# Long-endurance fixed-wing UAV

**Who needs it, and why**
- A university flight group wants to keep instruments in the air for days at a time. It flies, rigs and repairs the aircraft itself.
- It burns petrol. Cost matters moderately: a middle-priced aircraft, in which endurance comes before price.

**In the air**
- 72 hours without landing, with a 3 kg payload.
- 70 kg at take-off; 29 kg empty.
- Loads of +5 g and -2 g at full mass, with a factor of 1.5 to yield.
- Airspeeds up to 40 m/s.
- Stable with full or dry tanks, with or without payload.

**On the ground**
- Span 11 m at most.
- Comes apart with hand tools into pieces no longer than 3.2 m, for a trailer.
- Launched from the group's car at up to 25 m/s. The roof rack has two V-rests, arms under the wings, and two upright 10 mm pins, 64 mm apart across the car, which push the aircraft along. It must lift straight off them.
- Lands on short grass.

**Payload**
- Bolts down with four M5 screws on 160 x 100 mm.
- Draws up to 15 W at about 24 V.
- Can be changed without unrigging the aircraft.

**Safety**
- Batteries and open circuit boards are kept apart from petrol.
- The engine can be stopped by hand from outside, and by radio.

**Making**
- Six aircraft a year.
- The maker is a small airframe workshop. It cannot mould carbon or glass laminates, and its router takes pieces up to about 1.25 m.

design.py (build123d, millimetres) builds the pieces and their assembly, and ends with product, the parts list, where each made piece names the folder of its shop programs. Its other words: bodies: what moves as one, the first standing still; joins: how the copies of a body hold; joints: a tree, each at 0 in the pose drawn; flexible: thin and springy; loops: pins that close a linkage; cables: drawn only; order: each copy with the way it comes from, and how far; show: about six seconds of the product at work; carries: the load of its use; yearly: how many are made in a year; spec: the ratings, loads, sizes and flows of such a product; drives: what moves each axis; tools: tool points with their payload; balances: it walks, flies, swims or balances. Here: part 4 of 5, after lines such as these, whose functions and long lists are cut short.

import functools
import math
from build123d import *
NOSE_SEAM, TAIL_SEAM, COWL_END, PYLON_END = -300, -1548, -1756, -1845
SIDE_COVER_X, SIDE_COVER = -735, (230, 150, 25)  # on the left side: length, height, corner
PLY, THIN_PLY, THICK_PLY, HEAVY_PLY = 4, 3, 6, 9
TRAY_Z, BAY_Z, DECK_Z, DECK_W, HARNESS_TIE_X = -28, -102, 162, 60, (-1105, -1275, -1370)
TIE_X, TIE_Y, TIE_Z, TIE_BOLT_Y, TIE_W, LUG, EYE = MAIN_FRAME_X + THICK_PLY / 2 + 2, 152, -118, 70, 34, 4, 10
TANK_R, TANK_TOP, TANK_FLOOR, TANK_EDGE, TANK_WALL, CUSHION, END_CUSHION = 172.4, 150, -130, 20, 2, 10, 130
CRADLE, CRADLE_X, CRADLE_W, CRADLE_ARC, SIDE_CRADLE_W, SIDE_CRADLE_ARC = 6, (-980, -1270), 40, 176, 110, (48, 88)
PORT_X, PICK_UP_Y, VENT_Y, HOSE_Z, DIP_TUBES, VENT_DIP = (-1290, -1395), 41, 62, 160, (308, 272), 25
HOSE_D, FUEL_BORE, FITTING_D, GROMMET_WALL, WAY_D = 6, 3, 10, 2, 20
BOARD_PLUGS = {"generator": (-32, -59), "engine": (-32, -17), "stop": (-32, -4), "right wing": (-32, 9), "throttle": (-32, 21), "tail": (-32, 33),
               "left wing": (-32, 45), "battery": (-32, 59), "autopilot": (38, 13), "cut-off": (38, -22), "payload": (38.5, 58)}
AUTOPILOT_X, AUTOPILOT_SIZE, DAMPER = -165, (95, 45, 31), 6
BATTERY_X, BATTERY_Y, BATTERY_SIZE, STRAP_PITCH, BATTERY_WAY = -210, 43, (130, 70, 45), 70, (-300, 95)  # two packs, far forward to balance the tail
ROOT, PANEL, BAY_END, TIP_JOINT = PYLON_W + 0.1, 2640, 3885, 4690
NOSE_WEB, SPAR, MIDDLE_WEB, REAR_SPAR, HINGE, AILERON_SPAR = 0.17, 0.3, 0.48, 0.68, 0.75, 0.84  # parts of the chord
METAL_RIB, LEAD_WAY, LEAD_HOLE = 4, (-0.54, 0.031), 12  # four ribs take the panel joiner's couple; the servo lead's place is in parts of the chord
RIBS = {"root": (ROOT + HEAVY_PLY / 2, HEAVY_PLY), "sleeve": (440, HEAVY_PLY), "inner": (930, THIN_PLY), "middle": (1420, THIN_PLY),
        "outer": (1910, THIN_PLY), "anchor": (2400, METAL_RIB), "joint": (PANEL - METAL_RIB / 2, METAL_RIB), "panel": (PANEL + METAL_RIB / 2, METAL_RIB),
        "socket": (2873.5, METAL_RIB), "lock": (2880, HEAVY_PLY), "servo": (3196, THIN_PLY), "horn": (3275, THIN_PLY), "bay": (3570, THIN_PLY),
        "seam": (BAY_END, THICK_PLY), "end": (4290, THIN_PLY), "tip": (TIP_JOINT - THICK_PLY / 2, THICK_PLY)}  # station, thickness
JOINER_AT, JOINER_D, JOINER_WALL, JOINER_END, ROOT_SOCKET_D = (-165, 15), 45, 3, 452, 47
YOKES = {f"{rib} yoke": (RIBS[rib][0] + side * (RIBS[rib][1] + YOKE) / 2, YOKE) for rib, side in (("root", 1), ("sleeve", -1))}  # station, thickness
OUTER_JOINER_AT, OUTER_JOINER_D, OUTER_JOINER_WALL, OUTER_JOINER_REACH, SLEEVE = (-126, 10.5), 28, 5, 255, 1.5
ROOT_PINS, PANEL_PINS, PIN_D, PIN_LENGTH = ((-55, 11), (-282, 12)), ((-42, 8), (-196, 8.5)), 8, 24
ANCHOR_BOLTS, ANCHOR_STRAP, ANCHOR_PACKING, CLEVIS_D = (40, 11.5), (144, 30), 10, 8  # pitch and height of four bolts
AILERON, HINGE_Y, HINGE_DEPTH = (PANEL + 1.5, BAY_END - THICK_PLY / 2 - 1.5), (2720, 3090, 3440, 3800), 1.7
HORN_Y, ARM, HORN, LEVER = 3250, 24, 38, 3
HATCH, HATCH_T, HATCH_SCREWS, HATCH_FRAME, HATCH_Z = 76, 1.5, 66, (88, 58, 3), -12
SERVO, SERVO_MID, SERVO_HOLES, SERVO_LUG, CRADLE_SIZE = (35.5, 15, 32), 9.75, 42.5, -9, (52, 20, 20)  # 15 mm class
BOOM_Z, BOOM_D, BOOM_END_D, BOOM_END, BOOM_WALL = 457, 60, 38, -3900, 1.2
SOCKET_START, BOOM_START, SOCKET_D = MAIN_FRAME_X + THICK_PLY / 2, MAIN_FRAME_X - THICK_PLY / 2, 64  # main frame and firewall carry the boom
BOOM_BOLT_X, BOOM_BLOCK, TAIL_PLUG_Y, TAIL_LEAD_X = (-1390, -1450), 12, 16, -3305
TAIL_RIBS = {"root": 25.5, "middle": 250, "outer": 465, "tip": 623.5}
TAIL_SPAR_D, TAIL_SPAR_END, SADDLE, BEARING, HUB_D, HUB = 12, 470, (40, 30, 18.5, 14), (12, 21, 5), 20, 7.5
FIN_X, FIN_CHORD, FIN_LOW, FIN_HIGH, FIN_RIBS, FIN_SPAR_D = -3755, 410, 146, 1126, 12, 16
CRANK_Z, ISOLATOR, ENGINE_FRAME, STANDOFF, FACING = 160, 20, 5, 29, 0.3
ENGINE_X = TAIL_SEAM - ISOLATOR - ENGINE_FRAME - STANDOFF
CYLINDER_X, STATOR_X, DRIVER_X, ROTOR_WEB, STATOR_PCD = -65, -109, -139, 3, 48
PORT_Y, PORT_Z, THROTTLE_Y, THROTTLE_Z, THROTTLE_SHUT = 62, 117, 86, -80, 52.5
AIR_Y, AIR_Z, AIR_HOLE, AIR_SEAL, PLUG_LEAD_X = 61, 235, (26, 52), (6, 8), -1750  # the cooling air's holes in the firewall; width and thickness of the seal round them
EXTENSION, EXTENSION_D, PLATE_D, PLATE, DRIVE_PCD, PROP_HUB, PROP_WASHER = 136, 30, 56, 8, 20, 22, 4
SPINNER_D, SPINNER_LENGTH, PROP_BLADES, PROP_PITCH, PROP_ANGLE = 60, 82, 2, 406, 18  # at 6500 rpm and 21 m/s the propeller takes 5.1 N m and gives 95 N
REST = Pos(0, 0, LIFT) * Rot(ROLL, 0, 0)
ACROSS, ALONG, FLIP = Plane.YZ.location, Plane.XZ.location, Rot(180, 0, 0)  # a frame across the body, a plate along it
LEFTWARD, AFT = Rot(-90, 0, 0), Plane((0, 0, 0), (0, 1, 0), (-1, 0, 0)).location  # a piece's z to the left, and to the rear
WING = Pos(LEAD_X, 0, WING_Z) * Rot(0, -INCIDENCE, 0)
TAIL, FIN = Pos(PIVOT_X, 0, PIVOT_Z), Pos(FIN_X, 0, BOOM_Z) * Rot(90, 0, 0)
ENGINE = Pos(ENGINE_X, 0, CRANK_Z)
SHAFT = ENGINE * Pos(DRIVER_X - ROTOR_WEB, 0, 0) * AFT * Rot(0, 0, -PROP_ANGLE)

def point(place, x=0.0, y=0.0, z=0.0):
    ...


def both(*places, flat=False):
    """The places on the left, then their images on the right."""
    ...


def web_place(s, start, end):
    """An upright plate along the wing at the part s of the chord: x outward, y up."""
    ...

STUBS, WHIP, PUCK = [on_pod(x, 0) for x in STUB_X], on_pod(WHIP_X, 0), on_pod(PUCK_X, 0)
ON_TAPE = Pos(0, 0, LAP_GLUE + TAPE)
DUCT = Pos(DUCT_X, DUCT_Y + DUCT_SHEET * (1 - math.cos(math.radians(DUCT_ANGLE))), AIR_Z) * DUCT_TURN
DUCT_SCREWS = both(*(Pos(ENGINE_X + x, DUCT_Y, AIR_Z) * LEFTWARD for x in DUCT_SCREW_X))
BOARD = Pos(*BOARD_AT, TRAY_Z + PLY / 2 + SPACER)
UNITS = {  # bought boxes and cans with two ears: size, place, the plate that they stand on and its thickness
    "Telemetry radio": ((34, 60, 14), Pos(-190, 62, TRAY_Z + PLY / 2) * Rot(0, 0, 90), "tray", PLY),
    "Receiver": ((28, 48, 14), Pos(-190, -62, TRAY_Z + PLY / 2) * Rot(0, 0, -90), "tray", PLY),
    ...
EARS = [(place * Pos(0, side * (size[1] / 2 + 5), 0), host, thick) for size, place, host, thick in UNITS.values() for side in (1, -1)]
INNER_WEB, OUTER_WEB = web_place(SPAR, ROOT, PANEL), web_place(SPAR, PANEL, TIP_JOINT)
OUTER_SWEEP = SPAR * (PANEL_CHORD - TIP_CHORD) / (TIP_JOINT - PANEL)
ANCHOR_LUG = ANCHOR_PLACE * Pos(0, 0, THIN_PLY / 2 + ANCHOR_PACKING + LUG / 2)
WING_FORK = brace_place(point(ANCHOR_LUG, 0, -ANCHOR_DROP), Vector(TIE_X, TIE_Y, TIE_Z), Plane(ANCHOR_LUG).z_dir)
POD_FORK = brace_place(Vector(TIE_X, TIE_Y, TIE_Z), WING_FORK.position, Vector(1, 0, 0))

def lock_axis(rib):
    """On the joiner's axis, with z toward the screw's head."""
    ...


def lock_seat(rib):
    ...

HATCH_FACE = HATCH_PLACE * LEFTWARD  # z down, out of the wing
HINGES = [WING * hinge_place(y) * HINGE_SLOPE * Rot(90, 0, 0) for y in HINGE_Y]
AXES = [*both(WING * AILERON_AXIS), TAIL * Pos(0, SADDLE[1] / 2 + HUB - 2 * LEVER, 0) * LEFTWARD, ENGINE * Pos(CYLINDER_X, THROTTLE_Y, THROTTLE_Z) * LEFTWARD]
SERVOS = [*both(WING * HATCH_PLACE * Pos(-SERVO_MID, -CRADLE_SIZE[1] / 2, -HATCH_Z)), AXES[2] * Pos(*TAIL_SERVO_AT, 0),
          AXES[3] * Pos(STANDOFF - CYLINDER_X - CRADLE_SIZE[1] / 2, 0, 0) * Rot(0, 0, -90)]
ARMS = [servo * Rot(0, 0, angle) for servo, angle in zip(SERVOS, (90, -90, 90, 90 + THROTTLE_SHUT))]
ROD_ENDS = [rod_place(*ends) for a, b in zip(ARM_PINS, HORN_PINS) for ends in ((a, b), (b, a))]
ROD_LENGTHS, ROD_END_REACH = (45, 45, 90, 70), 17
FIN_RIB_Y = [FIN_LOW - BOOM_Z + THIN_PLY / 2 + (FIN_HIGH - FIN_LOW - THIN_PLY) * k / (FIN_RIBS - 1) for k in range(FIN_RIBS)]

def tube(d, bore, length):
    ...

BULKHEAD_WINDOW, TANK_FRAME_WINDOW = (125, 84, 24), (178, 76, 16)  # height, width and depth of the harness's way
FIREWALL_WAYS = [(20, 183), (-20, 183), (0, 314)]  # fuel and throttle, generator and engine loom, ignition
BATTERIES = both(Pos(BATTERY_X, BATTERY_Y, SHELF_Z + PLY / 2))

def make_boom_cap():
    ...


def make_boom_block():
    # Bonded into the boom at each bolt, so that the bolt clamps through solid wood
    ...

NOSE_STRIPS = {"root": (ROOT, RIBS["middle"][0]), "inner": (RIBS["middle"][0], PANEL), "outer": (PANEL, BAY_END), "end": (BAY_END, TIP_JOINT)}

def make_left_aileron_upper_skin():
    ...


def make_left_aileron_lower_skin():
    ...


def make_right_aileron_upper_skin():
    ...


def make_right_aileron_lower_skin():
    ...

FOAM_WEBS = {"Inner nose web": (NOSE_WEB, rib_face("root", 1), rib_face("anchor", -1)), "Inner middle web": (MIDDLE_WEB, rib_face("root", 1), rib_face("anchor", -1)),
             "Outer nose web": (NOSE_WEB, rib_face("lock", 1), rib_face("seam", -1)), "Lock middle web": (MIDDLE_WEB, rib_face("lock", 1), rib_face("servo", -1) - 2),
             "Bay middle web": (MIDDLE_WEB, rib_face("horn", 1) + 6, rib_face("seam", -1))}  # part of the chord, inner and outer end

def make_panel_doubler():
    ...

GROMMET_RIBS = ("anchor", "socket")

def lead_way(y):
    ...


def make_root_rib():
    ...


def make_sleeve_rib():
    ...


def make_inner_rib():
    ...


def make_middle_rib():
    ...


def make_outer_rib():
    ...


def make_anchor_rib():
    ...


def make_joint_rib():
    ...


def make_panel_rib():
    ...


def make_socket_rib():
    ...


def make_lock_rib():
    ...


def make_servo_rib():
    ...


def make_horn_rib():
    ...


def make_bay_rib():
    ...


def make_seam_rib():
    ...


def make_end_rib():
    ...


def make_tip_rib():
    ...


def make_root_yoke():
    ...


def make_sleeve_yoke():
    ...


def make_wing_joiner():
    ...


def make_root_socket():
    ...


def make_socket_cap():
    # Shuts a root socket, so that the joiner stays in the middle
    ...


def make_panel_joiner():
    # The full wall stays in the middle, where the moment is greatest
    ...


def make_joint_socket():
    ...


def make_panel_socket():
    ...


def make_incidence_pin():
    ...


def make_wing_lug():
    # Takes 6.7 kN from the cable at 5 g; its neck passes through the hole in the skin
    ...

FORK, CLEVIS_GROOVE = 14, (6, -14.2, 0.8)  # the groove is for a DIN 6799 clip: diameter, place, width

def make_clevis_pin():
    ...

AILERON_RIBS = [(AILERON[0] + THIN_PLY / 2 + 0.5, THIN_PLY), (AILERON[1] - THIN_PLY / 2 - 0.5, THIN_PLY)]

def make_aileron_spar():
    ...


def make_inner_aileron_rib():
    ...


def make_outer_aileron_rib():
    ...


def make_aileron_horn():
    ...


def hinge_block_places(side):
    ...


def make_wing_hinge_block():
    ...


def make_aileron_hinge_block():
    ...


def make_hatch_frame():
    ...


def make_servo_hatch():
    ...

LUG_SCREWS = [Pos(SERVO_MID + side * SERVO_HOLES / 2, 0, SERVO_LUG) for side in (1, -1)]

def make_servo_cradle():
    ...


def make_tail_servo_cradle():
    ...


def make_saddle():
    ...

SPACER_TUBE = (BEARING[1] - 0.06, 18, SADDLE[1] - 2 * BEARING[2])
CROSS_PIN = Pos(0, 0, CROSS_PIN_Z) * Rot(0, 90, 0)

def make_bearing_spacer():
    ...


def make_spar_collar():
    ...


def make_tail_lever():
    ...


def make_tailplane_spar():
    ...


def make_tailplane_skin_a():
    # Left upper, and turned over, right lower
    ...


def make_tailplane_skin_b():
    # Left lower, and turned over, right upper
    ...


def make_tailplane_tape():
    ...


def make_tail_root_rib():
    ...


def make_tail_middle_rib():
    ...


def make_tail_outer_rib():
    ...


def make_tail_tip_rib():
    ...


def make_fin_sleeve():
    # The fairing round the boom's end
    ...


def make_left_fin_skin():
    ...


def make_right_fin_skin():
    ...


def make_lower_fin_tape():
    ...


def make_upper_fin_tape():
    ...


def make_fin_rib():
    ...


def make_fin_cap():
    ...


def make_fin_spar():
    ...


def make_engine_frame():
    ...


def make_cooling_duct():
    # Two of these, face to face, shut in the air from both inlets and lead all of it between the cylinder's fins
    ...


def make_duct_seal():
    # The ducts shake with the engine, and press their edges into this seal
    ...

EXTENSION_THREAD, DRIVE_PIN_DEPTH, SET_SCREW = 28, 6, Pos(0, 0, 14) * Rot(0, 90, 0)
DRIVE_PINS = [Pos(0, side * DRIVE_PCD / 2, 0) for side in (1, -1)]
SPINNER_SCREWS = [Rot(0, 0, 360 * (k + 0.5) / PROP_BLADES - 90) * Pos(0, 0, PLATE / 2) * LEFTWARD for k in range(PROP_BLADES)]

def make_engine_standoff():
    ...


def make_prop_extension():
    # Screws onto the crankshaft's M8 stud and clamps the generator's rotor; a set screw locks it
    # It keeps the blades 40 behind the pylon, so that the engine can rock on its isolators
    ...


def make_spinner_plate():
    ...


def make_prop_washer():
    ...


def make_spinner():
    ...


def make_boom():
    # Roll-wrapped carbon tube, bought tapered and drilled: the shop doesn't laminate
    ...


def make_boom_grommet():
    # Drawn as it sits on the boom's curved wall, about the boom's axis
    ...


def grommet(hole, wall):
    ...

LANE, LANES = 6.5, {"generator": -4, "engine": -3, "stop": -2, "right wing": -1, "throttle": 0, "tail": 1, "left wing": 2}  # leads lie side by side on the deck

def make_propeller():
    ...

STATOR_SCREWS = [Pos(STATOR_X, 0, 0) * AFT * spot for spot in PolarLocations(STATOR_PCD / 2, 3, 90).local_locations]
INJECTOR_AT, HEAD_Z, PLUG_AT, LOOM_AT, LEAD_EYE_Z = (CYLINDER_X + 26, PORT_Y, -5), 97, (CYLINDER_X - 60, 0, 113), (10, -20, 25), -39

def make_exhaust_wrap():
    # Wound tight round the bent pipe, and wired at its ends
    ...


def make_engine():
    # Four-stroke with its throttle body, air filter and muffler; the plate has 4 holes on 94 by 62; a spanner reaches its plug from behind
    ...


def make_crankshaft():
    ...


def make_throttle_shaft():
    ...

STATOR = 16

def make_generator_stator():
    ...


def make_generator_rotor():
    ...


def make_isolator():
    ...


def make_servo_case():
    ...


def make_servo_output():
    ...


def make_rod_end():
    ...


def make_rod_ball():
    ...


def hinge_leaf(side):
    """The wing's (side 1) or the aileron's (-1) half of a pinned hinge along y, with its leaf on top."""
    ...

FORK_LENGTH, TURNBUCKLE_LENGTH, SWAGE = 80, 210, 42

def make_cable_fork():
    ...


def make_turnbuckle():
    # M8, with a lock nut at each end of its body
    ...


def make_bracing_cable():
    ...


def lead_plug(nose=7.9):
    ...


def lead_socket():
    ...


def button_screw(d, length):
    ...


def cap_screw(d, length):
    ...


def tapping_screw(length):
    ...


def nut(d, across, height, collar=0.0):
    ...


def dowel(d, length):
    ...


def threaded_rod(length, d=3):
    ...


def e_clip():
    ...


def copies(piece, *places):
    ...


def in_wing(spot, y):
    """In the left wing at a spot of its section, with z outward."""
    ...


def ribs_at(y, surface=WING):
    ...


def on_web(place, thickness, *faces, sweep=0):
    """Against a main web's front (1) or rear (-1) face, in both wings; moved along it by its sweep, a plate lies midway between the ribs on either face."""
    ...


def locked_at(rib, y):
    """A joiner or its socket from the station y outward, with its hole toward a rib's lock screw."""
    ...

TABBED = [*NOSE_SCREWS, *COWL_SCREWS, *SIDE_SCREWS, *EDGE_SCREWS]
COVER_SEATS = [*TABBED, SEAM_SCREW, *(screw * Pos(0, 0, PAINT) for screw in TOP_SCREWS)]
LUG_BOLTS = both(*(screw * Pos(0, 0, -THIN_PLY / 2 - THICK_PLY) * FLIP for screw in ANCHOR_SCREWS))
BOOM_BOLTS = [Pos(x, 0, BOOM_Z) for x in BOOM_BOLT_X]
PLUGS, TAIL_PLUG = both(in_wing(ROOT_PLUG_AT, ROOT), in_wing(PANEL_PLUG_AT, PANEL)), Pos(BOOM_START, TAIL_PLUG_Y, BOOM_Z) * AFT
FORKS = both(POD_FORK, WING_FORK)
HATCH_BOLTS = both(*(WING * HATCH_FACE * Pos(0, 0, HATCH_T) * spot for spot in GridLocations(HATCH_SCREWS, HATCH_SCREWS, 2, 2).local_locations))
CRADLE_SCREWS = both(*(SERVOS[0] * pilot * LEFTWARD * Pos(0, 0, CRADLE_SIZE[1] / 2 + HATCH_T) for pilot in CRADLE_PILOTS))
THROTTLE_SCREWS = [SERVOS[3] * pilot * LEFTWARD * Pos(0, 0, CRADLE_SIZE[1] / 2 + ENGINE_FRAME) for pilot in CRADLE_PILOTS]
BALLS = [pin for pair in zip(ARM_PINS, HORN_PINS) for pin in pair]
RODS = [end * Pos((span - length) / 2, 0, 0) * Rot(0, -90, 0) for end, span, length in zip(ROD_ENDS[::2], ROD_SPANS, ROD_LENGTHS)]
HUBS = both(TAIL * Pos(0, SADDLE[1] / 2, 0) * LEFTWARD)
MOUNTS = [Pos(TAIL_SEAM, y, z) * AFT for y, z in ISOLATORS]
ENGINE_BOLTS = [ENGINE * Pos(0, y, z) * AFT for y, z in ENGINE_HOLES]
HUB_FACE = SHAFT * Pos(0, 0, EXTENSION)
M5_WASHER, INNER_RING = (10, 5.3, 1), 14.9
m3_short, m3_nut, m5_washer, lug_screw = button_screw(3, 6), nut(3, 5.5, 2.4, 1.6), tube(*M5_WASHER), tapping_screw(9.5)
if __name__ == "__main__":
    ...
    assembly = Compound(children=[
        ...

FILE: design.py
        *copies(make_panel_doubler(), *on_web(OUTER_WEB, THICK_PLY, 1, -1, sweep=OUTER_SWEEP)),  # Panel doubler
        *copies(make_root_rib(), *ribs_at(RIBS["root"][0])),  # Root rib
        *copies(make_sleeve_rib(), *ribs_at(RIBS["sleeve"][0])),  # Sleeve rib
        *copies(make_root_yoke(), *ribs_at(YOKES["root yoke"][0])),  # Root yoke
        *copies(make_sleeve_yoke(), *ribs_at(YOKES["sleeve yoke"][0])),  # Sleeve yoke
        *copies(make_inner_rib(), *ribs_at(RIBS["inner"][0])),  # Inner rib
        *copies(make_middle_rib(), *ribs_at(RIBS["middle"][0])),  # Middle rib
        *copies(make_outer_rib(), *ribs_at(RIBS["outer"][0])),  # Outer rib
        *copies(make_anchor_rib(), *ribs_at(RIBS["anchor"][0])),  # Anchor rib
        *copies(make_joint_rib(), *ribs_at(RIBS["joint"][0])),  # Joint rib
        *copies(make_panel_rib(), *ribs_at(RIBS["panel"][0])),  # Panel rib
        *copies(make_socket_rib(), *ribs_at(RIBS["socket"][0])),  # Socket rib
        *copies(make_lock_rib(), *ribs_at(RIBS["lock"][0])),  # Lock rib
        *copies(make_servo_rib(), *ribs_at(RIBS["servo"][0])),  # Servo rib
        *copies(make_horn_rib(), *ribs_at(RIBS["horn"][0])),  # Horn rib
        *copies(make_bay_rib(), *ribs_at(RIBS["bay"][0])),  # Bay rib
        *copies(make_seam_rib(), *ribs_at(RIBS["seam"][0])),  # Seam rib
        *copies(make_end_rib(), *ribs_at(RIBS["end"][0])),  # End rib
        *copies(make_tip_rib(), *ribs_at(RIBS["tip"][0])),  # Tip rib
        *copies(grommet(LEAD_HOLE, METAL_RIB), *both(*(in_wing(lead_way(RIBS[name][0]), RIBS[name][0]) for name in GROMMET_RIBS))),  # Rib grommet
        REST * locked_at("sleeve", -JOINER_END) * make_wing_joiner(),  # Wing joiner-1
        *copies(make_root_socket(), *both(locked_at("sleeve", ROOT))),  # Root socket
        *copies(make_socket_cap(), *both(in_wing(JOINER_AT, JOINER_END + 0.5 + PLY / 2))),  # Socket cap
        *copies(make_joint_socket(), *both(locked_at("lock", PANEL - OUTER_JOINER_REACH))),  # Joint socket
        *copies(make_panel_socket(), *both(locked_at("lock", PANEL))),  # Panel socket
        *copies(make_panel_joiner(), *both(locked_at("lock", PANEL - OUTER_JOINER_REACH))),  # Panel joiner
        *copies(button_screw(4, 12), *both(WING * lock_seat("lock"))),  # Lock screw
        *copies(button_screw(5, 16), *both(WING * lock_seat("sleeve"))),  # Root lock screw
        *copies(make_incidence_pin(), *both(*(in_wing(pin, y) * FLIP for pins, y in ((ROOT_PINS, ROOT + HEAVY_PLY), (PANEL_PINS, PANEL + METAL_RIB)) for pin in pins))),  # Incidence pin
        *copies(lead_plug(), *PLUGS),  # Wing plug
        *copies(lead_socket(), *PLUGS),  # Wing socket
        *copies(make_wing_lug(), *both(ANCHOR_LUG, flat=True)),  # Wing lug
        *copies(button_screw(5, 30), *LUG_BOLTS),  # Lug screw
        *copies(nut(5, 8, 4.7, 1.5), *(bolt * FLIP * Pos(0, 0, THICK_PLY + THIN_PLY + ANCHOR_PACKING + LUG) for bolt in LUG_BOLTS)),  # Lug nut
        *copies(make_turnbuckle(), *both(POD_FORK)),  # Turnbuckle
        *copies(make_cable_fork(), *both(WING_FORK)),  # Cable fork
        *copies(make_bracing_cable(), *both(POD_FORK * Pos(TURNBUCKLE_LENGTH - SWAGE, 0, 0) * Rot(0, 90, 0))),  # Bracing cable
        *copies(make_clevis_pin(), *(place * Pos(0, 0, FORK / 2) for place in FORKS)),  # Clevis pin
        *copies(e_clip(), *(place * Pos(0, 0, FORK / 2 + CLEVIS_GROOVE[1] - 0.75) for place in FORKS)),  # Clevis clip

        REST * WING * make_left_aileron_upper_skin(),  # Left aileron upper skin-1
        REST * WING * make_left_aileron_lower_skin(),  # Left aileron lower skin-1
        REST * WING * make_right_aileron_upper_skin(),  # Right aileron upper skin-1
        REST * WING * make_right_aileron_lower_skin(),  # Right aileron lower skin-1
        *copies(make_aileron_spar(), *both(WING * web_place(AILERON_SPAR, *AILERON), flat=True)),  # Aileron spar
        *copies(make_inner_aileron_rib(), *ribs_at(AILERON_RIBS[0][0])),  # Inner aileron rib
        *copies(make_outer_aileron_rib(), *ribs_at(AILERON_RIBS[1][0])),  # Outer aileron rib
        *copies(make_aileron_horn(), *both(AXES[0] * Pos(0, 0, 1.5 * LEVER), flat=True)),  # Aileron horn
        *copies(hinge_leaf(1), *both(*HINGES)),  # Fixed hinge leaf
        *copies(hinge_leaf(-1), *both(*HINGES)),  # Moving hinge leaf
        *copies(make_wing_hinge_block(), *hinge_block_places(1)),  # Wing hinge block
        *copies(make_aileron_hinge_block(), *hinge_block_places(-1)),  # Aileron hinge block
        *copies(make_hatch_frame(), *both(WING * HATCH_FACE * Pos(0, 0, -HATCH_FRAME[2] / 2), flat=True)),  # Hatch frame
        *copies(make_servo_hatch(), *both(WING * HATCH_FACE * Pos(0, 0, HATCH_T / 2), flat=True)),  # Servo hatch
        *copies(m3_short, *HATCH_BOLTS),  # Hatch screw
        *copies(make_servo_cradle(), *SERVOS[:2], SERVOS[3]),  # Servo cradle
        REST * SERVOS[2] * make_tail_servo_cradle(),  # Tail servo cradle-1
        *copies(lug_screw, *CRADLE_SCREWS),  # Cradle screw
        *copies(tapping_screw(13), *THROTTLE_SCREWS),  # Throttle cradle screw
        *copies(make_servo_case(), *SERVOS),  # Servo case
        *copies(make_servo_output(), *ARMS),  # Servo output

        *copies(lug_screw, *(servo * screw * Pos(0, 0, 2) for servo in SERVOS for screw in LUG_SCREWS)),  # Servo screw
        *copies(make_rod_end(), *ROD_ENDS),  # Rod end
        *copies(nut(3, 5.5, 2.4), *(end * Pos(ROD_END_REACH, 0, 0) * Rot(0, 90, 90) for end in ROD_ENDS)),  # Rod nut
        *copies(make_rod_ball(), *BALLS),  # Rod ball
        *copies(button_screw(3, 12), *(ball * FLIP * Pos(0, 0, LEVER) for ball in BALLS)),  # Ball screw
        *copies(nut(3, 5.5, 1.5), *(ball * Pos(0, 0, 2 * LEVER) for ball in BALLS)),  # Ball nut
        *copies(threaded_rod(ROD_LENGTHS[0]), *RODS[:2]),  # Aileron rod
        REST * RODS[2] * threaded_rod(ROD_LENGTHS[2]),  # Tailplane rod-1
        REST * RODS[3] * threaded_rod(ROD_LENGTHS[3]),  # Throttle rod-1

        REST * Pos(BOOM_START, 0, BOOM_Z) * make_boom(),  # Boom-1
        REST * Pos(BOOM_START - THICK_PLY / 2, 0, BOOM_Z) * ACROSS * make_boom_cap(),  # Boom cap-1
        *copies(make_boom_block(), *(bolt * ACROSS for bolt in BOOM_BOLTS)),  # Boom block
        REST * TAIL_PLUG * lead_plug(8),  # Tail plug-1
        REST * Pos(TAIL_LEAD_X, 0, BOOM_Z) * make_boom_grommet(),  # Boom grommet-1
        REST * TAIL * make_saddle(),  # Saddle-1
        *copies(tube(BEARING[1], INNER_RING + 0.1, BEARING[2]), *(hub * FLIP for hub in HUBS)),  # Outer bearing ring
        *copies(tube(INNER_RING, BEARING[0], BEARING[2]), *(hub * FLIP for hub in HUBS)),  # Inner bearing ring
        REST * TAIL * Pos(0, -SPACER_TUBE[2] / 2, 0) * LEFTWARD * make_bearing_spacer(),  # Bearing spacer-1
        REST * TAIL * Pos(0, -TAIL_SPAR_END, 0) * LEFTWARD * make_tailplane_spar(),  # Tailplane spar-1
        REST * HUBS[0] * make_tail_lever(),  # Tail lever-1
        REST * HUBS[1] * make_spar_collar(),  # Spar collar-1
        *copies(dowel(3, HUB_D), *(hub * CROSS_PIN * Pos(0, 0, -HUB_D / 2) for hub in HUBS)),  # Cross pin
        *copies(make_tailplane_skin_a(), TAIL, TAIL * FLIP),  # Tailplane skin A
        *copies(make_tailplane_skin_b(), TAIL, TAIL * FLIP),  # Tailplane skin B
        *copies(make_tailplane_tape(), TAIL, TAIL * FLIP),  # Tailplane tape
        *copies(make_tail_root_rib(), *ribs_at(TAIL_RIBS["root"], TAIL)),  # Tail root rib
        *copies(make_tail_middle_rib(), *ribs_at(TAIL_RIBS["middle"], TAIL)),  # Tail middle rib
        *copies(make_tail_outer_rib(), *ribs_at(TAIL_RIBS["outer"], TAIL)),  # Tail outer rib
        *copies(make_tail_tip_rib(), *ribs_at(TAIL_RIBS["tip"], TAIL)),  # Tail tip rib
        REST * FIN * make_left_fin_skin(),  # Left fin skin-1
        REST * FIN * FLIP * make_right_fin_skin(),  # Right fin skin-1
        REST * FIN * make_fin_sleeve(),  # Fin sleeve-1
        REST * FIN * make_lower_fin_tape(),  # Lower fin tape-1
        REST * FIN * make_upper_fin_tape(),  # Upper fin tape-1
        *copies(make_fin_rib(), *(FIN * Pos(0, y, 0) * ALONG for y in FIN_RIB_Y[1:-1])),  # Fin rib
        *copies(make_fin_cap(), *(FIN * Pos(0, y, 0) * ALONG for y in (FIN_RIB_Y[0], FIN_RIB_Y[-1]))),  # Fin cap
        REST * Pos(FIN_X - SPAR * FIN_CHORD, 0, FIN_LOW + THIN_PLY) * make_fin_spar(),  # Fin spar-1

        *copies(make_isolator(), *MOUNTS),  # Isolator
        *copies(m5_washer, *(mount * FLIP * Pos(0, 0, HEAVY_PLY) for mount in MOUNTS)),  # Firewall washer
        *copies(button_screw(5, 16), *(mount * FLIP * Pos(0, 0, HEAVY_PLY + M5_WASHER[2]) for mount in MOUNTS)),  # Firewall screw
        REST * Pos(TAIL_SEAM - ISOLATOR - ENGINE_FRAME / 2, 0, 0) * ACROSS * make_engine_frame(),  # Engine frame-1
        *copies(button_screw(5, 12), *(mount * Pos(0, 0, ISOLATOR + ENGINE_FRAME) for mount in MOUNTS)),  # Isolator screw
        *copies(make_engine_standoff(), *(bolt * FLIP for bolt in ENGINE_BOLTS)),  # Engine standoff
        *copies(cap_screw(4, 45), *(bolt * Pos(0, 0, 5) for bolt in ENGINE_BOLTS)),  # Engine screw
        *copies(nut(4, 7, 3.2, 1.8), *(bolt * FLIP * Pos(0, 0, STANDOFF + ENGINE_FRAME) for bolt in ENGINE_BOLTS)),  # Engine nut
        REST * ENGINE * make_engine(),  # Engine-1
        REST * ENGINE * make_exhaust_wrap(),  # Exhaust wrap-1
        *copies(make_cooling_duct(), *both(DUCT)),  # Cooling duct
        *copies(m3_short, *DUCT_SCREWS),  # Duct screw
        REST * Pos(TAIL_SEAM - FACING - AIR_SEAL[1] / 2, 0, AIR_Z) * ACROSS * make_duct_seal(),  # Duct seal-1
        REST * ENGINE * make_crankshaft(),  # Crankshaft-1
        REST * AXES[3] * Rot(0, 0, THROTTLE_SHUT) * make_throttle_shaft(),  # Throttle shaft-1
        REST * ENGINE * Pos(STATOR_X, 0, 0) * AFT * make_generator_stator(),  # Generator stator-1
        REST * ENGINE * Pos(DRIVER_X, 0, 0) * AFT * make_generator_rotor(),  # Generator rotor-1
        *copies(cap_screw(3, 25), *(ENGINE * screw * Pos(0, 0, STATOR) for screw in STATOR_SCREWS)),  # Stator screw
        REST * SHAFT * make_prop_extension(),  # Prop extension-1
        REST * SHAFT * SET_SCREW * Pos(0, 0, 14) * threaded_rod(10, 4),  # Set screw-1
        *copies(dowel(4, 20), *(HUB_FACE * pin * Pos(0, 0, -DRIVE_PIN_DEPTH) for pin in DRIVE_PINS)),  # Drive pin
        REST * HUB_FACE * make_spinner_plate(),  # Spinner plate-1
        REST * HUB_FACE * Pos(0, 0, PLATE) * make_propeller(),  # Propeller-1
        REST * HUB_FACE * Pos(0, 0, PLATE + PROP_HUB) * make_prop_washer(),  # Prop washer-1
        REST * HUB_FACE * Pos(0, 0, PLATE + PROP_HUB + PROP_WASHER) * cap_screw(8, 50),  # Prop bolt-1
        REST * HUB_FACE * make_spinner(),  # Spinner-1
        *copies(m3_short, *(HUB_FACE * screw * Pos(0, 0, SPINNER_D / 2) for screw in SPINNER_SCREWS)),  # Spinner screw
    ])


# ================================================================ product
def at(spot):
    return [round(v, 3) for v in point(REST, *spot)]


def way(*direction):
    return [round(v, 5) for v in (point(REST, *direction) - REST.position).normalized()]


def axis_of(place, x=0, y=0, z=1):
    return way(*(point(place, x, y, z) - place.position))


def n(piece, *numbers):
    """Copies by their numbers; the first one if none is given."""
    return [f"{piece}-{k}" for k in numbers or (1,)]


def run(piece, count, lot=0):
    """The first so many copies of a piece, or the next lot of as many."""
    return n(piece, *range(lot * count + 1, (lot + 1) * count + 1))


def of_side(side, *pieces):
    """The left (0) or right (1) copy of each piece."""
    return [f"{piece}-{side + 1}" for piece in pieces]


def made(material, finish, *pieces):
    return {piece: {"folder": piece.lower().replace(" ", "_").replace("-", "_"), "material": material, "finish": finish} for piece in pieces}


def standard(size, *pieces):
    return {piece: {"bought": size} for piece in pieces}


def unit(name, finish, grams, *threads, material=None):
    return {"bought": name, "finish": finish, "grams": grams, **({"threads": list(threads)} if threads else {}), **({"material": material} if material else {})}


def thread(d, pitch, start, end, male=False):
    return {"male": male, "d": d, "pitch": pitch, "from": list(start), "to": list(end)}


def glass_tape(finish, grams):
    return {**unit("glass-fibre tape 200 g/m2, laid in epoxy", finish, grams, material="fabric"), "flexible": True}


def joined(how, hosts, guests):
    return [[guest, host, how] for host in hosts for guest in guests]


def paired(how, hosts, guests):
    return [[guest, host, how] for host, guest in zip(hosts, guests)]


def put(pieces, direction, travel):
    return {"put": pieces, "from": direction, "travel": travel}


def led(pieces, *moves):
    """Brought in round corners: the moves (direction, length) lead from its place outward."""
    return {"put": pieces, "path": [[round(v * length, 3) for v in direction] for direction, length in moves]}


def one_by_one(pieces, places, travel, x=0, y=0, z=1):
    """Each copy along its own axis."""
    return [put([piece], axis_of(place, x, y, z), travel) for piece, place in zip(pieces, places)]


def group(name, steps, direction, travel):
    return [{"group": name, "steps": steps}, put(["@" + name], direction, travel)]


def cable(d, finish, *corners):
    """A lead or hose along straight runs between its corners, which are rounded."""
    corners, through = [Vector(corner) for corner in corners], []
    legs = [b - a for a, b in zip(corners, corners[1:])]
    through.append((corners[0], legs[0]))
    for k, (before, after) in enumerate(zip(legs, legs[1:])):
        room = min(before.length * (0.95 if k == 0 else 0.48), after.length * (0.95 if k == len(legs) - 2 else 0.48))
        cut = min(room, max(5 * d * math.tan(math.radians(before.get_angle(after)) / 2), 8))
        through += [(corners[k + 1] - before.normalized() * cut, before), (corners[k + 1] + after.normalized() * cut, after)]
    through.append((corners[-1], legs[-1]))
    return {"d": d, "finish": finish, "through": [["airframe", at(spot), way(*heading)] for spot, heading in through]}


BLACK, GREY, ORANGE, WHITE = "#131315 paint", "#565963 paint", "#f4511e paint", "white paint"
FORWARD, BACK, LEFT, RIGHT, ABOVE, BELOW = way(1, 0, 0), way(-1, 0, 0), way(0, 1, 0), way(0, -1, 0), way(0, 0, 1), way(0, 0, -1)
SIDES, OUTWARD, INWARD = ("Left", "Right"), (LEFT, RIGHT), (RIGHT, LEFT)
OVER_WING, AHEAD_OF_WING = axis_of(WING), axis_of(WING, 1, 0, 0)
SHELLS, PYLON_TAILS = n("Left pod shell") + n("Right pod shell"), n("Left pylon tail") + n("Right pylon tail")
INNER_RIBS, OUTER_RIBS = ([f"{name.capitalize()} rib" for name, (y, _) in RIBS.items() if start < y <= end] for start, end in ((0, PANEL), (PANEL, TIP_JOINT)))
INNER_FOAM, OUTER_FOAM = ([name for name, (_, y, _) in FOAM_WEBS.items() if start < y <= end] for start, end in ((0, PANEL), (PANEL, TIP_JOINT)))
METAL_RIBS, YOKE_NAMES = ["Anchor rib", "Joint rib", "Panel rib", "Socket rib"], [name.capitalize() for name in YOKES]
TAIL_RIB_NAMES, TAIL_HUBS = [f"Tail {name} rib" for name in TAIL_RIBS], n("Tail lever") + n("Spar collar")
LINKAGES = ["left aileron", "right aileron", "tailplane", "throttle"]
ROD_COPIES = [*run("Aileron rod", 2), *n("Tailplane rod"), *n("Throttle rod")]
CRADLES = [*run("Servo cradle", 2), *n("Tail servo cradle"), *n("Servo cradle", 3)]


def skins(side, panel):
    """Lower and upper skin of a wing panel."""
    return [f"{SIDES[side]} {panel} {face} skin-1" for face in ("lower", "upper")]


def nose_strips(side):
    return [f"{SIDES[side]} {name} nose strip-1" for name in NOSE_STRIPS]


def tail_skins(side):
    """Lower and upper skin of a half of the tailplane."""
    return of_side(side, *(f"Tailplane skin {letter}" for letter in ("BA", "AB")[side]))


def ball_joint(k):
    return n("Rod ball", k) + n("Ball screw", k) + n("Ball nut", k)


def aileron(side):
    return [*skins(side, "aileron"), *of_side(side, "Aileron spar", "Inner aileron rib", "Outer aileron rib", "Aileron horn"), *run("Aileron hinge block", 4, side)]


# ---------------------------------------------------------------- joins
# Glue is epoxy; bearings sit in retaining compound, and the foam under the autopilot is self-adhesive
# Cover screws have a nylon locking patch and a nylon washer, since threadlocker would craze the covers
TANK_FITTINGS = [n(f"{tank} {fitting}")[0] for tank in ("Front", "Rear") for fitting in ("pick-up", "vent")]
POD_JOINS = [
    *joined("glue", SHELLS, [*n("Front bulkhead"), *n("Tank frame"), *n("Main frame"), *n("Firewall"), *n("Keel"), *n("Carry-through"), *n("Front pad"),
                             *n("Rear pad"), *run("Tank cradle", len(CRADLE_X)), *n("Pump shelf"), *n("Belly tape"), *n("Crown tape")]),
    *(join for piece in ("Longeron", "Air inlet", "Launch block", "Belly keel", "Side cradle") for join in paired("glue", SHELLS, run(piece, 2))),
    *joined("glue", SHELLS[:1], [*n("Cover tab", 1, 2, 3, 7, 8, 9, 10, 15, 16, 17, 18), *n("Top cover tab", 1, 2), *n("Right pod shell")]),
    *joined("glue", SHELLS[1:], [*n("Cover tab", 4, 5, 6, 11, 12, 13, 14), *n("Top cover tab", 4, 5)]),
    *(join for hosts in (n("Top cover tab", 3, 6), n("Cover tab", 19, 20), run("Longeron", 2), SHELLS) for join in paired("glue", hosts, PYLON_TAILS)),
    *joined("glue", PYLON_TAILS, n("Rear frame") + n("Pylon floor")), *joined("glue", n("Pylon floor"), n("Floor facing")),
    *joined("glue", n("Left tail cover"), n("Seam tab")), *joined("glue", n("Right tail cover"), n("Cover liner")),
    *joined("glue", n("Front bulkhead"), [*n("Avionics tray"), *n("Tray gusset"), *n("Battery shelf"), *n("Bay floor"), *n("Keel")]),
    *joined("glue", n("Tank frame"), [*n("Bay floor"), *n("Keel"), *n("Tank deck"), *run("Launch block", 2), *n("End cushion", 1), *n("Harness seal")]),
    *joined("glue", n("Keel"), run("Launch block", 2)), *paired("glue", run("Launch block", 2), run("Launch bush", 2)),
    *joined("glue", n("Main frame"), [*run("Longeron", 2), *n("Tank deck"), *n("End cushion", 2, 3), *n("Boom socket"), *n("Cable tie bar"), *run("Belly keel", 2)]),
    *joined("glue", n("Firewall"), [*run("Longeron", 2), *n("Tank deck"), *n("Boom socket"), *n("Pylon floor"), *n("End cushion", 4), *run("Firewall screw", 4),
                                    *run("Belly keel", 2), *n("Firewall facing")]),
    *joined("glue", n("Firewall facing"), n("Duct seal")),
    *joined("glue", n("Tank deck"), run("Tank cushion", 3)), *joined("glue", run("Belly keel", 2), n("Tank cushion", 4)),
    *joined("glue", n("Bay floor"), [*n("Keel"), *run("Payload nut", 4), *n("Payload socket")]), *joined("glue", n("Battery shelf"), n("Tray gusset")),
    *joined("glue", n("Avionics tray"), n("Tray gusset") + n("Autopilot damper")), *joined("glue", n("Autopilot damper"), n("Autopilot")),
    *joined("glue", run("Longeron", 2), n("Carry-through") + n("Pump shelf")), *paired("glue", run("Longeron", 2), n("Wing socket", 1, 3)),
    *joined("glue", n("Boom socket"), [*n("Rear frame"), *n("Boom stop"), *run("Bolt saddle", 2), *run("Nut saddle", 2)]),
    *([f"Ear nut-{k}", {"tray": "Avionics tray", "bulkhead": "Front bulkhead"}.get(host, host.capitalize()) + "-1", "glue"] for k, (_, host, _) in enumerate(EARS, 1)),
    *joined("glue", n("Pitot boss"), n("Nose cover") + n("Pitot tube")), *paired("tie", n("Battery", 1, 1, 2, 2), run("Battery strap", 4)),
    *joined("tie", n("Battery shelf"), run("Battery strap", 4)), *joined("tie", n("Tank deck"), run("Harness tie", len(HARNESS_TIE_X))),
    *joined("snap", n("Front tank"), [*n("Tank grommet", 1, 2), *n("Link grommet", 1), *n("Neck grommet")]), *joined("snap", n("Rear tank"), n("Tank grommet", 3, 4) + n("Link grommet", 2)),
    *paired("press", [*run("Tank grommet", 4), *run("Link grommet", 2), *n("Neck grommet")], [*TANK_FITTINGS, *run("Link elbow", 2), *n("Filler neck")]),
    *joined("press", n("Link hose"), run("Link elbow", 2)), *joined("clamp", n("Link hose"), run("Link clip", 2)), *joined("glue", n("Pump shelf"), n("Filler neck"))]


INNER_DOUBLERS = ("Root doubler", "Anchor doubler", "Anchor packing")


def wing_joins(side):
    mine = functools.partial(of_side, side)
    inner, outer, flap = (skins(side, panel) for panel in ("inner", "outer", "aileron"))
    pins, caps = run("Incidence pin", 4, side), [run(f"{panel} spar cap", 2, side) for panel in ("Inner", "Outer")]
    return [
        *joined("glue", inner, mine(*INNER_RIBS, "Inner rear web", *INNER_FOAM) + nose_strips(side)[:2]),
        *joined("glue", outer, mine(*OUTER_RIBS, "Outer rear web", *OUTER_FOAM) + nose_strips(side)[2:]), *joined("glue", flap, aileron(side)[2:6]),
        *(join for lower, upper in (inner, outer, flap) for join in joined("glue", [lower], [upper])), *paired("glue", inner, caps[0]), *paired("glue", outer, caps[1]),
        *joined("glue", mine("Inner main web"), mine(*INNER_RIBS)), *joined("glue", mine("Outer main web"), mine(*OUTER_RIBS)),
        *joined("glue", caps[0], mine("Inner main web", *INNER_DOUBLERS)), *joined("glue", mine("Inner main web"), mine(*INNER_DOUBLERS)),
        *joined("glue", caps[1], mine("Outer main web") + run("Panel doubler", 2, side)), *joined("glue", mine("Outer main web"), run("Panel doubler", 2, side)),
        *joined("glue", caps[0], mine(*METAL_RIBS[:2])), *joined("glue", caps[1], mine(*METAL_RIBS[2:])),
        *joined("glue", mine(*INNER_DOUBLERS[1:]), mine(*METAL_RIBS[:2])), *joined("glue", run("Panel doubler", 2, side), mine(*METAL_RIBS[2:])),
        *joined("glue", caps[0] + inner + mine("Inner main web", "Root doubler", "Root socket"), mine(*YOKE_NAMES)), *paired("glue", mine("Root rib", "Sleeve rib"), mine(*YOKE_NAMES)),
        *joined("glue", mine("Anchor packing"), mine("Wing lug")), *joined("glue", mine("Socket rib"), mine("Panel socket", "Lock rib")),
        *joined("glue", mine("Root rib"), [*pins[:2], *mine("Root socket"), *n("Wing plug", 2 * side + 1)]),
        *joined("glue", mine("Joint rib"), [*mine("Joint socket"), *n("Wing socket", 2 * side + 2)]),
        *joined("glue", mine("Panel rib"), [*pins[2:], *mine("Panel socket"), *n("Wing plug", 2 * side + 2)]),
        *paired("glue", mine("Sleeve rib", "Anchor rib", "Lock rib", "Joint socket", "Tip rib"), mine("Root socket", "Joint socket", "Panel socket", "Panel joiner", "Tip spigot")),
        *joined("glue", mine("Root socket"), mine("Socket cap")), *joined("glue", n(f"{SIDES[side]} tip"), mine("Tip spigot")),
        *joined("glue", outer[:1] + mine("Servo rib", "Horn rib"), mine("Hatch frame")), *joined("glue", mine("Outer rear web"), run("Wing hinge block", 4, side)),
        *paired("glue", run("Wing hinge block", 4, side) + run("Aileron hinge block", 4, side), run("Fixed hinge leaf", 4, side) + run("Moving hinge leaf", 4, side)),
        *joined("glue", outer[1:], run("Fixed hinge leaf", 4, side)), *joined("glue", flap[1:], run("Moving hinge leaf", 4, side)),
        *joined("glue", mine("Aileron spar"), aileron(side)[3:]), *joined("crimp", mine("Turnbuckle", "Cable fork"), mine("Bracing cable")),
        *joined("glue", tail_skins(side), mine(*TAIL_RIB_NAMES, "Tailplane tape")), *joined("glue", tail_skins(side)[:1], tail_skins(side)[1:]),
        *joined("glue", [TAIL_HUBS[side]], mine("Tail root rib")), *joined("glue", n("Tailplane spar"), mine("Inner bearing ring")),
        *joined("glue", n("Saddle"), mine("Outer bearing ring"))]


FIN_SKINS, FIN_TAPES = n("Left fin skin") + n("Right fin skin"), n("Lower fin tape") + n("Upper fin tape")
TAIL_JOINS = [
    *joined("glue", n("Boom"), [*n("Saddle"), *n("Tail servo cradle"), *n("Fin spar"), *n("Fin sleeve"), *n("Boom cap"), *run("Boom block", 2)]),
    *joined("glue", n("Boom cap"), n("Tail plug")), *joined("glue", n("Saddle"), n("Bearing spacer")),
    *joined("glue", [*FIN_SKINS, *n("Fin spar")], run("Fin rib", FIN_RIBS - 2) + run("Fin cap", 2)), *joined("glue", FIN_SKINS[:1], FIN_SKINS[1:]),
    *joined("glue", FIN_SKINS, FIN_TAPES),
    *paired("press", TAIL_HUBS, run("Cross pin", 2)), *joined("press", n("Prop extension"), run("Drive pin", 2))]


# ---------------------------------------------------------------- order of assembly
def unit_steps(name):
    k, place = list(UNITS).index(name), UNITS[name][1]
    return [put(run("Ear nut", 2, k), axis_of(place, z=-1), 8), put(n(name), axis_of(place), 30), put(run("Ear screw", 2, k), axis_of(place), 15)]


def servo_steps(k):
    return [put(n("Servo case", k + 1) + n("Servo output", k + 1), axis_of(SERVOS[k]), 26), put(run("Servo screw", 2, k), axis_of(SERVOS[k]), 10)]


def rod_steps(k):
    ends = [put(n("Rod end", j + 1) + n("Rod ball", j + 1), axis_of(ROD_ENDS[j], -1, 0, 0), 12) for j in (2 * k, 2 * k + 1)]
    nuts, inward = one_by_one(run("Rod nut", 2, k), ROD_ENDS[2 * k:], 15, -1, 0, 0), axis_of(AXES[k], z=-1)
    return [*group(f"{LINKAGES[k]} push rod", [{"put": [ROD_COPIES[k]]}, *nuts, *ends], inward, 4),
            *(step for j in (2 * k + 1, 2 * k + 2) for step in (put(n("Ball screw", j), inward, 13), put(n("Ball nut", j), axis_of(AXES[k]), 4)))]


def inner_panel_steps(side):
    mine, (lower, upper), caps = functools.partial(of_side, side), skins(side, "inner"), run("Inner spar cap", 2, side)
    behind, ahead = axis_of(LUG_BOLTS[4 * side]), axis_of(LUG_BOLTS[4 * side], z=-1)
    return [{"put": [lower]}, put(caps[:1], OVER_WING, 60), put(mine("Inner main web", "Inner rear web"), OVER_WING, 70),
            put(mine(*INNER_DOUBLERS), OVER_WING, 70), put(mine("Wing lug"), OVER_WING, 70), put(run("Lug screw", 4, side), behind, 32),
            put(run("Lug nut", 4, side), ahead, 8), put(mine(*INNER_FOAM), OVER_WING, 70), put(mine(*INNER_RIBS), OVER_WING, 70), put(mine(*YOKE_NAMES), OVER_WING, 70),
            put(n("Rib grommet", 2 * side + 1), INWARD[side], 8), put(mine("Root socket"), INWARD[side], 377),
            led(mine("Socket cap"), (OUTWARD[side], 6), (OVER_WING, 60)),
            put(mine("Joint socket") + n("Wing socket", 2 * side + 2), OUTWARD[side], 260),
            put(n("Wing plug", 2 * side + 1), INWARD[side], 25), led(run("Incidence pin", 2, 2 * side), (OUTWARD[side], 26), (OVER_WING, 50)),
            put(caps[1:], OVER_WING, 20), put([upper], OVER_WING, 60), *(put([strip], AHEAD_OF_WING, 35) for strip in nose_strips(side)[:2]),
            put(mine("Panel joiner"), OUTWARD[side], 260)]


def outer_panel_steps(side):
    mine, caps, hatch = functools.partial(of_side, side), run("Outer spar cap", 2, side), axis_of(HATCH_BOLTS[4 * side])
    outer, flap = skins(side, "outer"), skins(side, "aileron")
    astern = axis_of(both(HINGES[1])[side], -1, 0, 0)
    return [{"put": outer[:1]}, put(caps[:1] + mine("Hatch frame"), OVER_WING, 50),
            put(mine("Outer main web", "Outer rear web", *OUTER_FOAM), OVER_WING, 50), put(run("Panel doubler", 2, side) + run("Wing hinge block", 4, side), OVER_WING, 50),
            put(mine("Lock rib"), OVER_WING, 50), put(mine(*(rib for rib in OUTER_RIBS if rib != "Lock rib")), OVER_WING, 50),
            put(n("Rib grommet", 2 * side + 2), INWARD[side], 8), put(mine("Panel socket") + n("Wing plug", 2 * side + 2), INWARD[side], 260),
            led(run("Incidence pin", 2, 2 * side + 1), (OUTWARD[side], 26), (OVER_WING, 40)),
            put(caps[1:], OVER_WING, 20), put(outer[1:], OVER_WING, 50), *(put([strip], AHEAD_OF_WING, 25) for strip in nose_strips(side)[2:]),
            put(mine("Tip spigot"), OUTWARD[side], 10), put(n(f"{SIDES[side]} tip"), OUTWARD[side], 12),
            put(run("Fixed hinge leaf", 4, side) + run("Moving hinge leaf", 4, side), astern, 20),
            {"group": f"{LINKAGES[side]} build", "steps": [{"put": flap[:1]}, put(mine("Aileron spar"), OVER_WING, 20), put(aileron(side)[3:], OVER_WING, 50), put(flap[1:], OVER_WING, 20)]},
            led([f"@{LINKAGES[side]} build"], (astern, 20), (OVER_WING, 70)),
            *group(f"{LINKAGES[side]} servo", [{"put": [CRADLES[side]]}, *servo_steps(side), put(mine("Servo hatch"), hatch, 20),
                                               put(run("Cradle screw", 2, side), hatch, 10)], hatch, 30),
            put(run("Hatch screw", 4, side), hatch, 8), *rod_steps(side)]


def wing_steps(side):
    mine, name, forks = functools.partial(of_side, side), SIDES[side].lower(), FORKS[2 * side:2 * side + 2]
    brace = [{"put": mine("Bracing cable")}, put(mine("Turnbuckle"), axis_of(forks[0], -1, 0, 0), 45), put(mine("Cable fork"), axis_of(forks[0], 1, 0, 0), 45)]
    return [*group(f"{name} inner panel", inner_panel_steps(side), OUTWARD[side], 372), put(mine("Root lock screw"), axis_of(WING * lock_axis("sleeve")), 18),
            *group(f"{name} outer panel", outer_panel_steps(side), OUTWARD[side], 260), put(mine("Lock screw"), axis_of(WING * lock_axis("lock")), 14),
            *group(f"{name} brace", brace, way(0.035, 0.2 - 0.4 * side, -1), 40),
            *one_by_one(run("Clevis pin", 2, side), forks, 20), *one_by_one(run("Clevis clip", 2, side), forks, 10, -1, 0, 0)]


def tank_steps(k):
    seals, fittings = run("Tank grommet", 2, k) + of_side(k, "Link grommet"), TANK_FITTINGS[2 * k:2 * k + 2] + of_side(k, "Link elbow")
    if k:
        return [{"put": n("Rear tank")}, put(seals, ABOVE, 8), put(fittings, ABOVE, 280), put(n("Side cradle", 1), LEFT, 70), put(n("Side cradle", 2), RIGHT, 70)]
    return [{"put": n("Front tank")}, put(seals + n("Neck grommet"), ABOVE, 8), put(fittings + n("Filler neck"), ABOVE, 315), put(n("Filler cap"), ABOVE, 12),
            put(run("Tank cradle", 2), BELOW, 180)]


def tailplane_steps(side):
    lower, upper = tail_skins(side)
    return [{"put": [lower]}, put(of_side(side, *TAIL_RIB_NAMES), ABOVE, 20), put([upper], ABOVE, 20), put(of_side(side, "Tailplane tape"), FORWARD, 20),
            put([TAIL_HUBS[side]], INWARD[side], 6)]


FRAME_STEPS = [
    {"put": n("Main frame")}, put(n("Cable tie bar"), FORWARD, 10), put(run("Tie bar screw", 2), FORWARD, 18), put(run("Tie bar washer", 2), BACK, 8),
    put(run("Tie bar nut", 2), BACK, 8), *unit_steps("Engine controller"), put(n("Longeron", 1), LEFT, 10), put(n("Longeron", 2), RIGHT, 10),
    put(n("Carry-through") + n("Wing socket", 1), LEFT, 175), put(n("Wing socket", 3), RIGHT, 25), put(n("Tank deck"), FORWARD, 210),
    put(n("End cushion", 2), FORWARD, 10), put(n("End cushion", 3) + run("Belly keel", 2), BACK, 10), put(run("Tank cushion", 3), BELOW, 10), put(n("Tank cushion", 4), ABOVE, 10),
    *group("front tank", tank_steps(0), FORWARD, 440),
    *group("tank link", [{"put": n("Link hose")}, put(n("Link clip", 1), FORWARD, 15), put(n("Link clip", 2), BACK, 15)], BACK, 70),
    *group("rear tank", tank_steps(1), BACK, 190),
    *group("fuel pump", [{"put": n("Pump shelf")}, *unit_steps("Header tank"), *unit_steps("Fuel filter"), *unit_steps("Fuel pump")], FORWARD, 60),
    put(n("End cushion", 1), FORWARD, 10), put(n("End cushion", 4), BACK, 10), put(n("Tank frame"), FORWARD, 10), put(n("Harness seal"), FORWARD, 10),
    *group("firewall", [{"put": n("Firewall")}, put(n("Firewall facing"), BACK, 10), put(run("Firewall washer", 4) + run("Firewall grommet", 3), FORWARD, 15),
                        put(run("Firewall screw", 4), FORWARD, 18), put(run("Isolator", 4) + n("Duct seal"), BACK, 10)], BACK, 45),
    {"put": run("Harness tie", len(HARNESS_TIE_X)), "in_place": "threaded"}, put(n("Boom socket"), BACK, 210), put(n("Boom stop"), FORWARD, 10),
    put(run("Bolt saddle", 2), ABOVE, 10), put(run("Nut saddle", 2), BELOW, 10),
    *group("equipment bay", [{"put": n("Bay floor")}, put(n("Keel") + run("Payload nut", 4), BELOW, 10), put(n("Payload socket"), ABOVE, 20)], FORWARD, 10),
    put(n("Launch block", 1), LEFT, 20), put(n("Launch block", 2), RIGHT, 20), put(run("Launch bush", 2), BELOW, 32),
    put(n("Front bulkhead"), FORWARD, 10), *unit_steps("Satellite receiver"), *unit_steps("Air-data sensor"),
    *group("avionics", [{"put": n("Avionics tray")}, put(n("Tray gusset"), BELOW, 10), put(run("Board spacer", 4) + n("Autopilot damper"), ABOVE, 10),
                        put(n("Power board") + n("Autopilot"), ABOVE, 10), put(run("Board screw", 4), ABOVE, 22), put(run("Board nut", 4), BELOW, 8),
                        *unit_steps("Telemetry radio"), *unit_steps("Receiver"), put(n("Battery shelf"), BELOW, 10)], FORWARD, 10),
    put(n("Battery", 1), LEFT, 110), put(n("Battery", 2), RIGHT, 110), {"put": run("Battery strap", 4), "in_place": "threaded"}]


def shell_steps(side):
    tabs = [[0, 1, 2, 14, 15, 16, 17], [3, 4, 5]][side]
    steps = [{"put": [SHELLS[side]]}, put(of_side(side, "Air inlet"), INWARD[side], 40),
             *one_by_one(n("Cover tab", *(k + 1 for k in tabs)), [TABBED[k] for k in tabs], 8, z=-1), put(n("Top cover tab", 3 * side + 1, 3 * side + 2), INWARD[side], 10)]
    fittings = [put(n("Stop switch"), RIGHT, 18), put(n("Panel nut", 4) + n("Vent outlet"), LEFT, 22), put(n("Panel nut", 5), RIGHT, 20)]
    return group(f"{SIDES[side].lower()} shell", steps + fittings * (side == 0), OUTWARD[side], 190)


def tail_cover_steps(side):
    name, inside = f"{SIDES[side]} tail cover", (put(n("Seam tab"), ABOVE, 10), put(n("Cover liner"), LEFT, 10))[side]
    return [{"group": name.lower(), "steps": [{"put": n(name)}, inside]}, led(["@" + name.lower()], (BACK, 20), (BELOW, 10), (OUTWARD[side], 190))]


ENGINE_STEPS = [
    {"put": n("Engine frame")},
    *group("throttle servo", [{"put": [CRADLES[3]]}, *servo_steps(3), *rod_steps(3)[:-2]], BACK, 10), put(run("Throttle cradle screw", 2), FORWARD, 15),
    put(run("Engine standoff", 4), BACK, 10), put(n("Engine") + n("Crankshaft") + n("Throttle shaft"), BACK, 20), put(run("Engine screw", 4), BACK, 47),
    put(run("Engine nut", 4), FORWARD, 8), *rod_steps(3)[-2:], {"put": n("Exhaust wrap"), "in_place": "wound"}, put(run("Cooling duct", 2), FORWARD, 100),
    put(run("Duct screw", 2), LEFT, 8), put(run("Duct screw", 2, 1), RIGHT, 8)]

TAIL_STEPS = [
    {"put": n("Boom")}, put(n("Boom block", 2), FORWARD, 110), put(n("Boom block", 1), FORWARD, 50), put(n("Boom cap"), FORWARD, 10), put(n("Tail plug"), FORWARD, 25),
    put(n("Boom grommet"), BELOW, 8), put(n("Fin sleeve"), BACK, 215), put(n("Fin spar"), ABOVE, 340), put(run("Fin rib", 3), BELOW, 270), put(n("Fin rib", *range(4, FIN_RIBS - 1)), ABOVE, 630),
    put(n("Fin cap", 1), BELOW, 10), put(n("Fin cap", 2), ABOVE, 10), put(FIN_SKINS[:1], LEFT, 25), put(FIN_SKINS[1:], RIGHT, 25), put(FIN_TAPES, FORWARD, 30),
    put(n("Saddle"), BELOW, 10), put(n("Bearing spacer"), LEFT, 30),
    *(put(of_side(side, "Outer bearing ring", "Inner bearing ring"), OUTWARD[side], 6) for side in (0, 1)),
    put(n("Tailplane spar"), LEFT, 490),
    *(step for side in (0, 1) for step in group(f"{SIDES[side].lower()} tailplane half", tailplane_steps(side), OUTWARD[side], 460)), put(run("Cross pin", 2), BACK, 22),
    *group("tail servo", [{"put": [CRADLES[2]]}, *servo_steps(2)], BELOW, 10), *rod_steps(2)]
ORDER = [
    *FRAME_STEPS, *shell_steps(0), *shell_steps(1), put(n("Cover tab", *range(7, 15)), BACK, 25),
    put(n("Belly tape"), BELOW, 20), put(n("Crown tape"), way(1, 0, 1), 40),
    *one_by_one([*run("Stub aerial", 2), *n("Whip aerial"), *n("Satellite aerial")], [*STUBS, WHIP, PUCK], 26),
    led(n("Panel nut"), (axis_of(STUBS[0], z=-1), 24), (FORWARD, 60)),
    *(led(piece, (axis_of(place, z=-1), 140), (BACK, place.position.X - SIDE_COVER_X), (LEFT, 210))
      for piece, place in ((n("Panel nut", 2), STUBS[1]), (n("Panel nut", 3), WHIP), (n("Aerial nut"), PUCK))),
    *group("engine", ENGINE_STEPS, BACK, 20), put(run("Isolator screw", 4), BACK, 14),
    put(n("Generator stator"), BACK, 60), put(run("Stator screw", 3), BACK, 27), put(n("Generator rotor"), BACK, 60),
    put(n("Prop extension"), BACK, 24), put(n("Set screw"), axis_of(SHAFT, 1, 0, 0), 12), put(run("Drive pin", 2), BACK, 8),
    {"group": "pylon floor", "steps": [{"put": n("Pylon floor")}, put(n("Floor facing"), BELOW, 10), put(n("Floor grommet"), ABOVE, 10), *unit_steps("Ignition unit")]},
    led(["@pylon floor"], (BACK, 15), (LEFT, 180)),
    put(n("Rear frame"), BACK, 10),
    *(step for side in (0, 1) for step in group(f"{SIDES[side].lower()} pylon tail",
                                                [{"put": [PYLON_TAILS[side]]}, put(n("Top cover tab", 3 * side + 3) + n("Cover tab", 19 + side), INWARD[side], 10)], OUTWARD[side], 90)),
    *group("tail", TAIL_STEPS, BACK, 520), put(run("Boom bolt", 2), ABOVE, 82), led(n("Tail socket"), (FORWARD, 12), (ABOVE, 110)),
    put(n("Wing joiner"), LEFT, 542), *wing_steps(0), *wing_steps(1),
    *tail_cover_steps(0), *tail_cover_steps(1), put(n("Side cover"), LEFT, 30), put(n("Top cover"), ABOVE, 60),
    *group("nose", [{"put": n("Nose cover")}, put(n("Pitot boss"), BACK, 300), put(n("Pitot tube"), FORWARD, 45)], FORWARD, 220),
    *(step for piece in ("Cover washer", "Cover screw") for step in one_by_one(run(piece, len(COVER_SEATS)), COVER_SEATS, 10)), put(n("Front pad") + n("Rear pad"), BELOW, 20),
    put(n("Spinner plate"), BACK, 16), put(n("Propeller"), BACK, 10), put(n("Prop washer"), BACK, 10), put(n("Prop bolt"), BACK, 52), put(n("Spinner"), BACK, 45),
    *one_by_one(run("Spinner screw", PROP_BLADES), [HUB_FACE * screw for screw in SPINNER_SCREWS], 8)]


# ---------------------------------------------------------------- harness and hoses
def socket_of(name, end, across=0, out=0):
    """A socket or barb on an end of an eared unit, or a point so far out from it."""
    (length, _, height), place, host, _ = UNITS[name]
    return point(place, end * (length / 2 + out + (10 if host == "pump shelf" else 4)), across, height / 2 + (host == "pump shelf"))


def raised(spot, z):
    return Vector(spot.X, spot.Y, z)


def board_plug(name):
    return point(BOARD, *BOARD_PLUGS[name], 1.6)


def autopilot_plug(x, y):
    return Vector(AUTOPILOT_X + x, y, TRAY_Z + PLY / 2 + DAMPER + 17)


WINDOW_Z, LANE_Z = TANK_FRAME_WINDOW[0], DECK_Z + (PLY + HOSE_D) / 2
FIREWALL_AHEAD, FIREWALL_BEHIND = TAIL_SEAM + 35, ENGINE_X + 16


def trunk(plug):
    """From a plug of the board through the bulkhead, along the pod's roof, and through the tank frame's seal onto the deck."""
    start, y = board_plug(plug), LANES[plug] * LANE
    return [start, raised(start, 40), (start.X, y, BULKHEAD_WINDOW[0]), (-800, y, BULKHEAD_WINDOW[0]), (-865, y, WINDOW_Z), (-925, y, WINDOW_Z), (-975, y, LANE_Z)]


def arch(start, end, z):
    return [start, raised(start, z), raised(end, z), end]


def from_controller(across, z):
    start = socket_of("Engine controller", -1, -across)
    return [start, raised(start, z)]


def wing_leads(side):
    spot = lambda place, x, y, z: (lambda p: Vector(p.X, p.Y * (1 - 2 * side), p.Z))(point(place, x, y, z))
    slot = lambda y: spot(in_wing(lead_way(y), y), 0, 0, 0)
    root, servo = spot(PLUGS[0], 0, 0, -20), lambda out: spot(SERVOS[0], SERVO_MID, 0, -SERVO[2] - out)
    deck = trunk(f"{SIDES[side].lower()} wing")
    return [cable(4, "black rubber", *deck, (root.X, deck[-1][1], LANE_Z), (root.X, deck[-1][1], root.Z), root),
            cable(4, "black rubber", spot(PLUGS[0], 0, 0, 20), slot(200), slot(2450), spot(PLUGS[1], 0, 0, -70), spot(PLUGS[1], 0, 0, -20)),
            cable(3, "black rubber", spot(PLUGS[1], 0, 0, 20), slot(2800), slot(2950), servo(70), servo(0))]


def barb(fitting, out=0):
    return point(fitting, 15 + out, 0, HOSE_Z - TANK_TOP)


def top_barb(fitting):
    return point(fitting, 0, 0, HOSE_Z - TANK_TOP + 16)


def aerial_foot(place, out=0):
    return point(place * ON_TAPE, 0, 0, -9 - out)


TAIL_SERVO_FOOT, THROTTLE_SERVO_FOOT = (point(servo, SERVO_MID, 0, -SERVO[2]) for servo in SERVOS[2:])
INJECTOR, ENGINE_SOCKET, PLUG_CAP = (point(ENGINE, *spot) for spot in (INJECTOR_AT, LOOM_AT, PLUG_AT))
PUMP_TOP, BATTERY_LEADS = point(UNITS["Fuel pump"][1], -15, 0, 31), [point(pack, -BATTERY_SIZE[0] / 2, 0, BATTERY_SIZE[2] / 2) for pack in BATTERIES]
(WAY_Y, WAY_Z), EYE_Z = FIREWALL_WAYS[0], CRANK_Z + LEAD_EYE_Z
IGNITION_Z = socket_of("Ignition unit", 1).Z
LEAD, COAX, HOSE = "black rubber", "brown plastic", "yellow plastic"
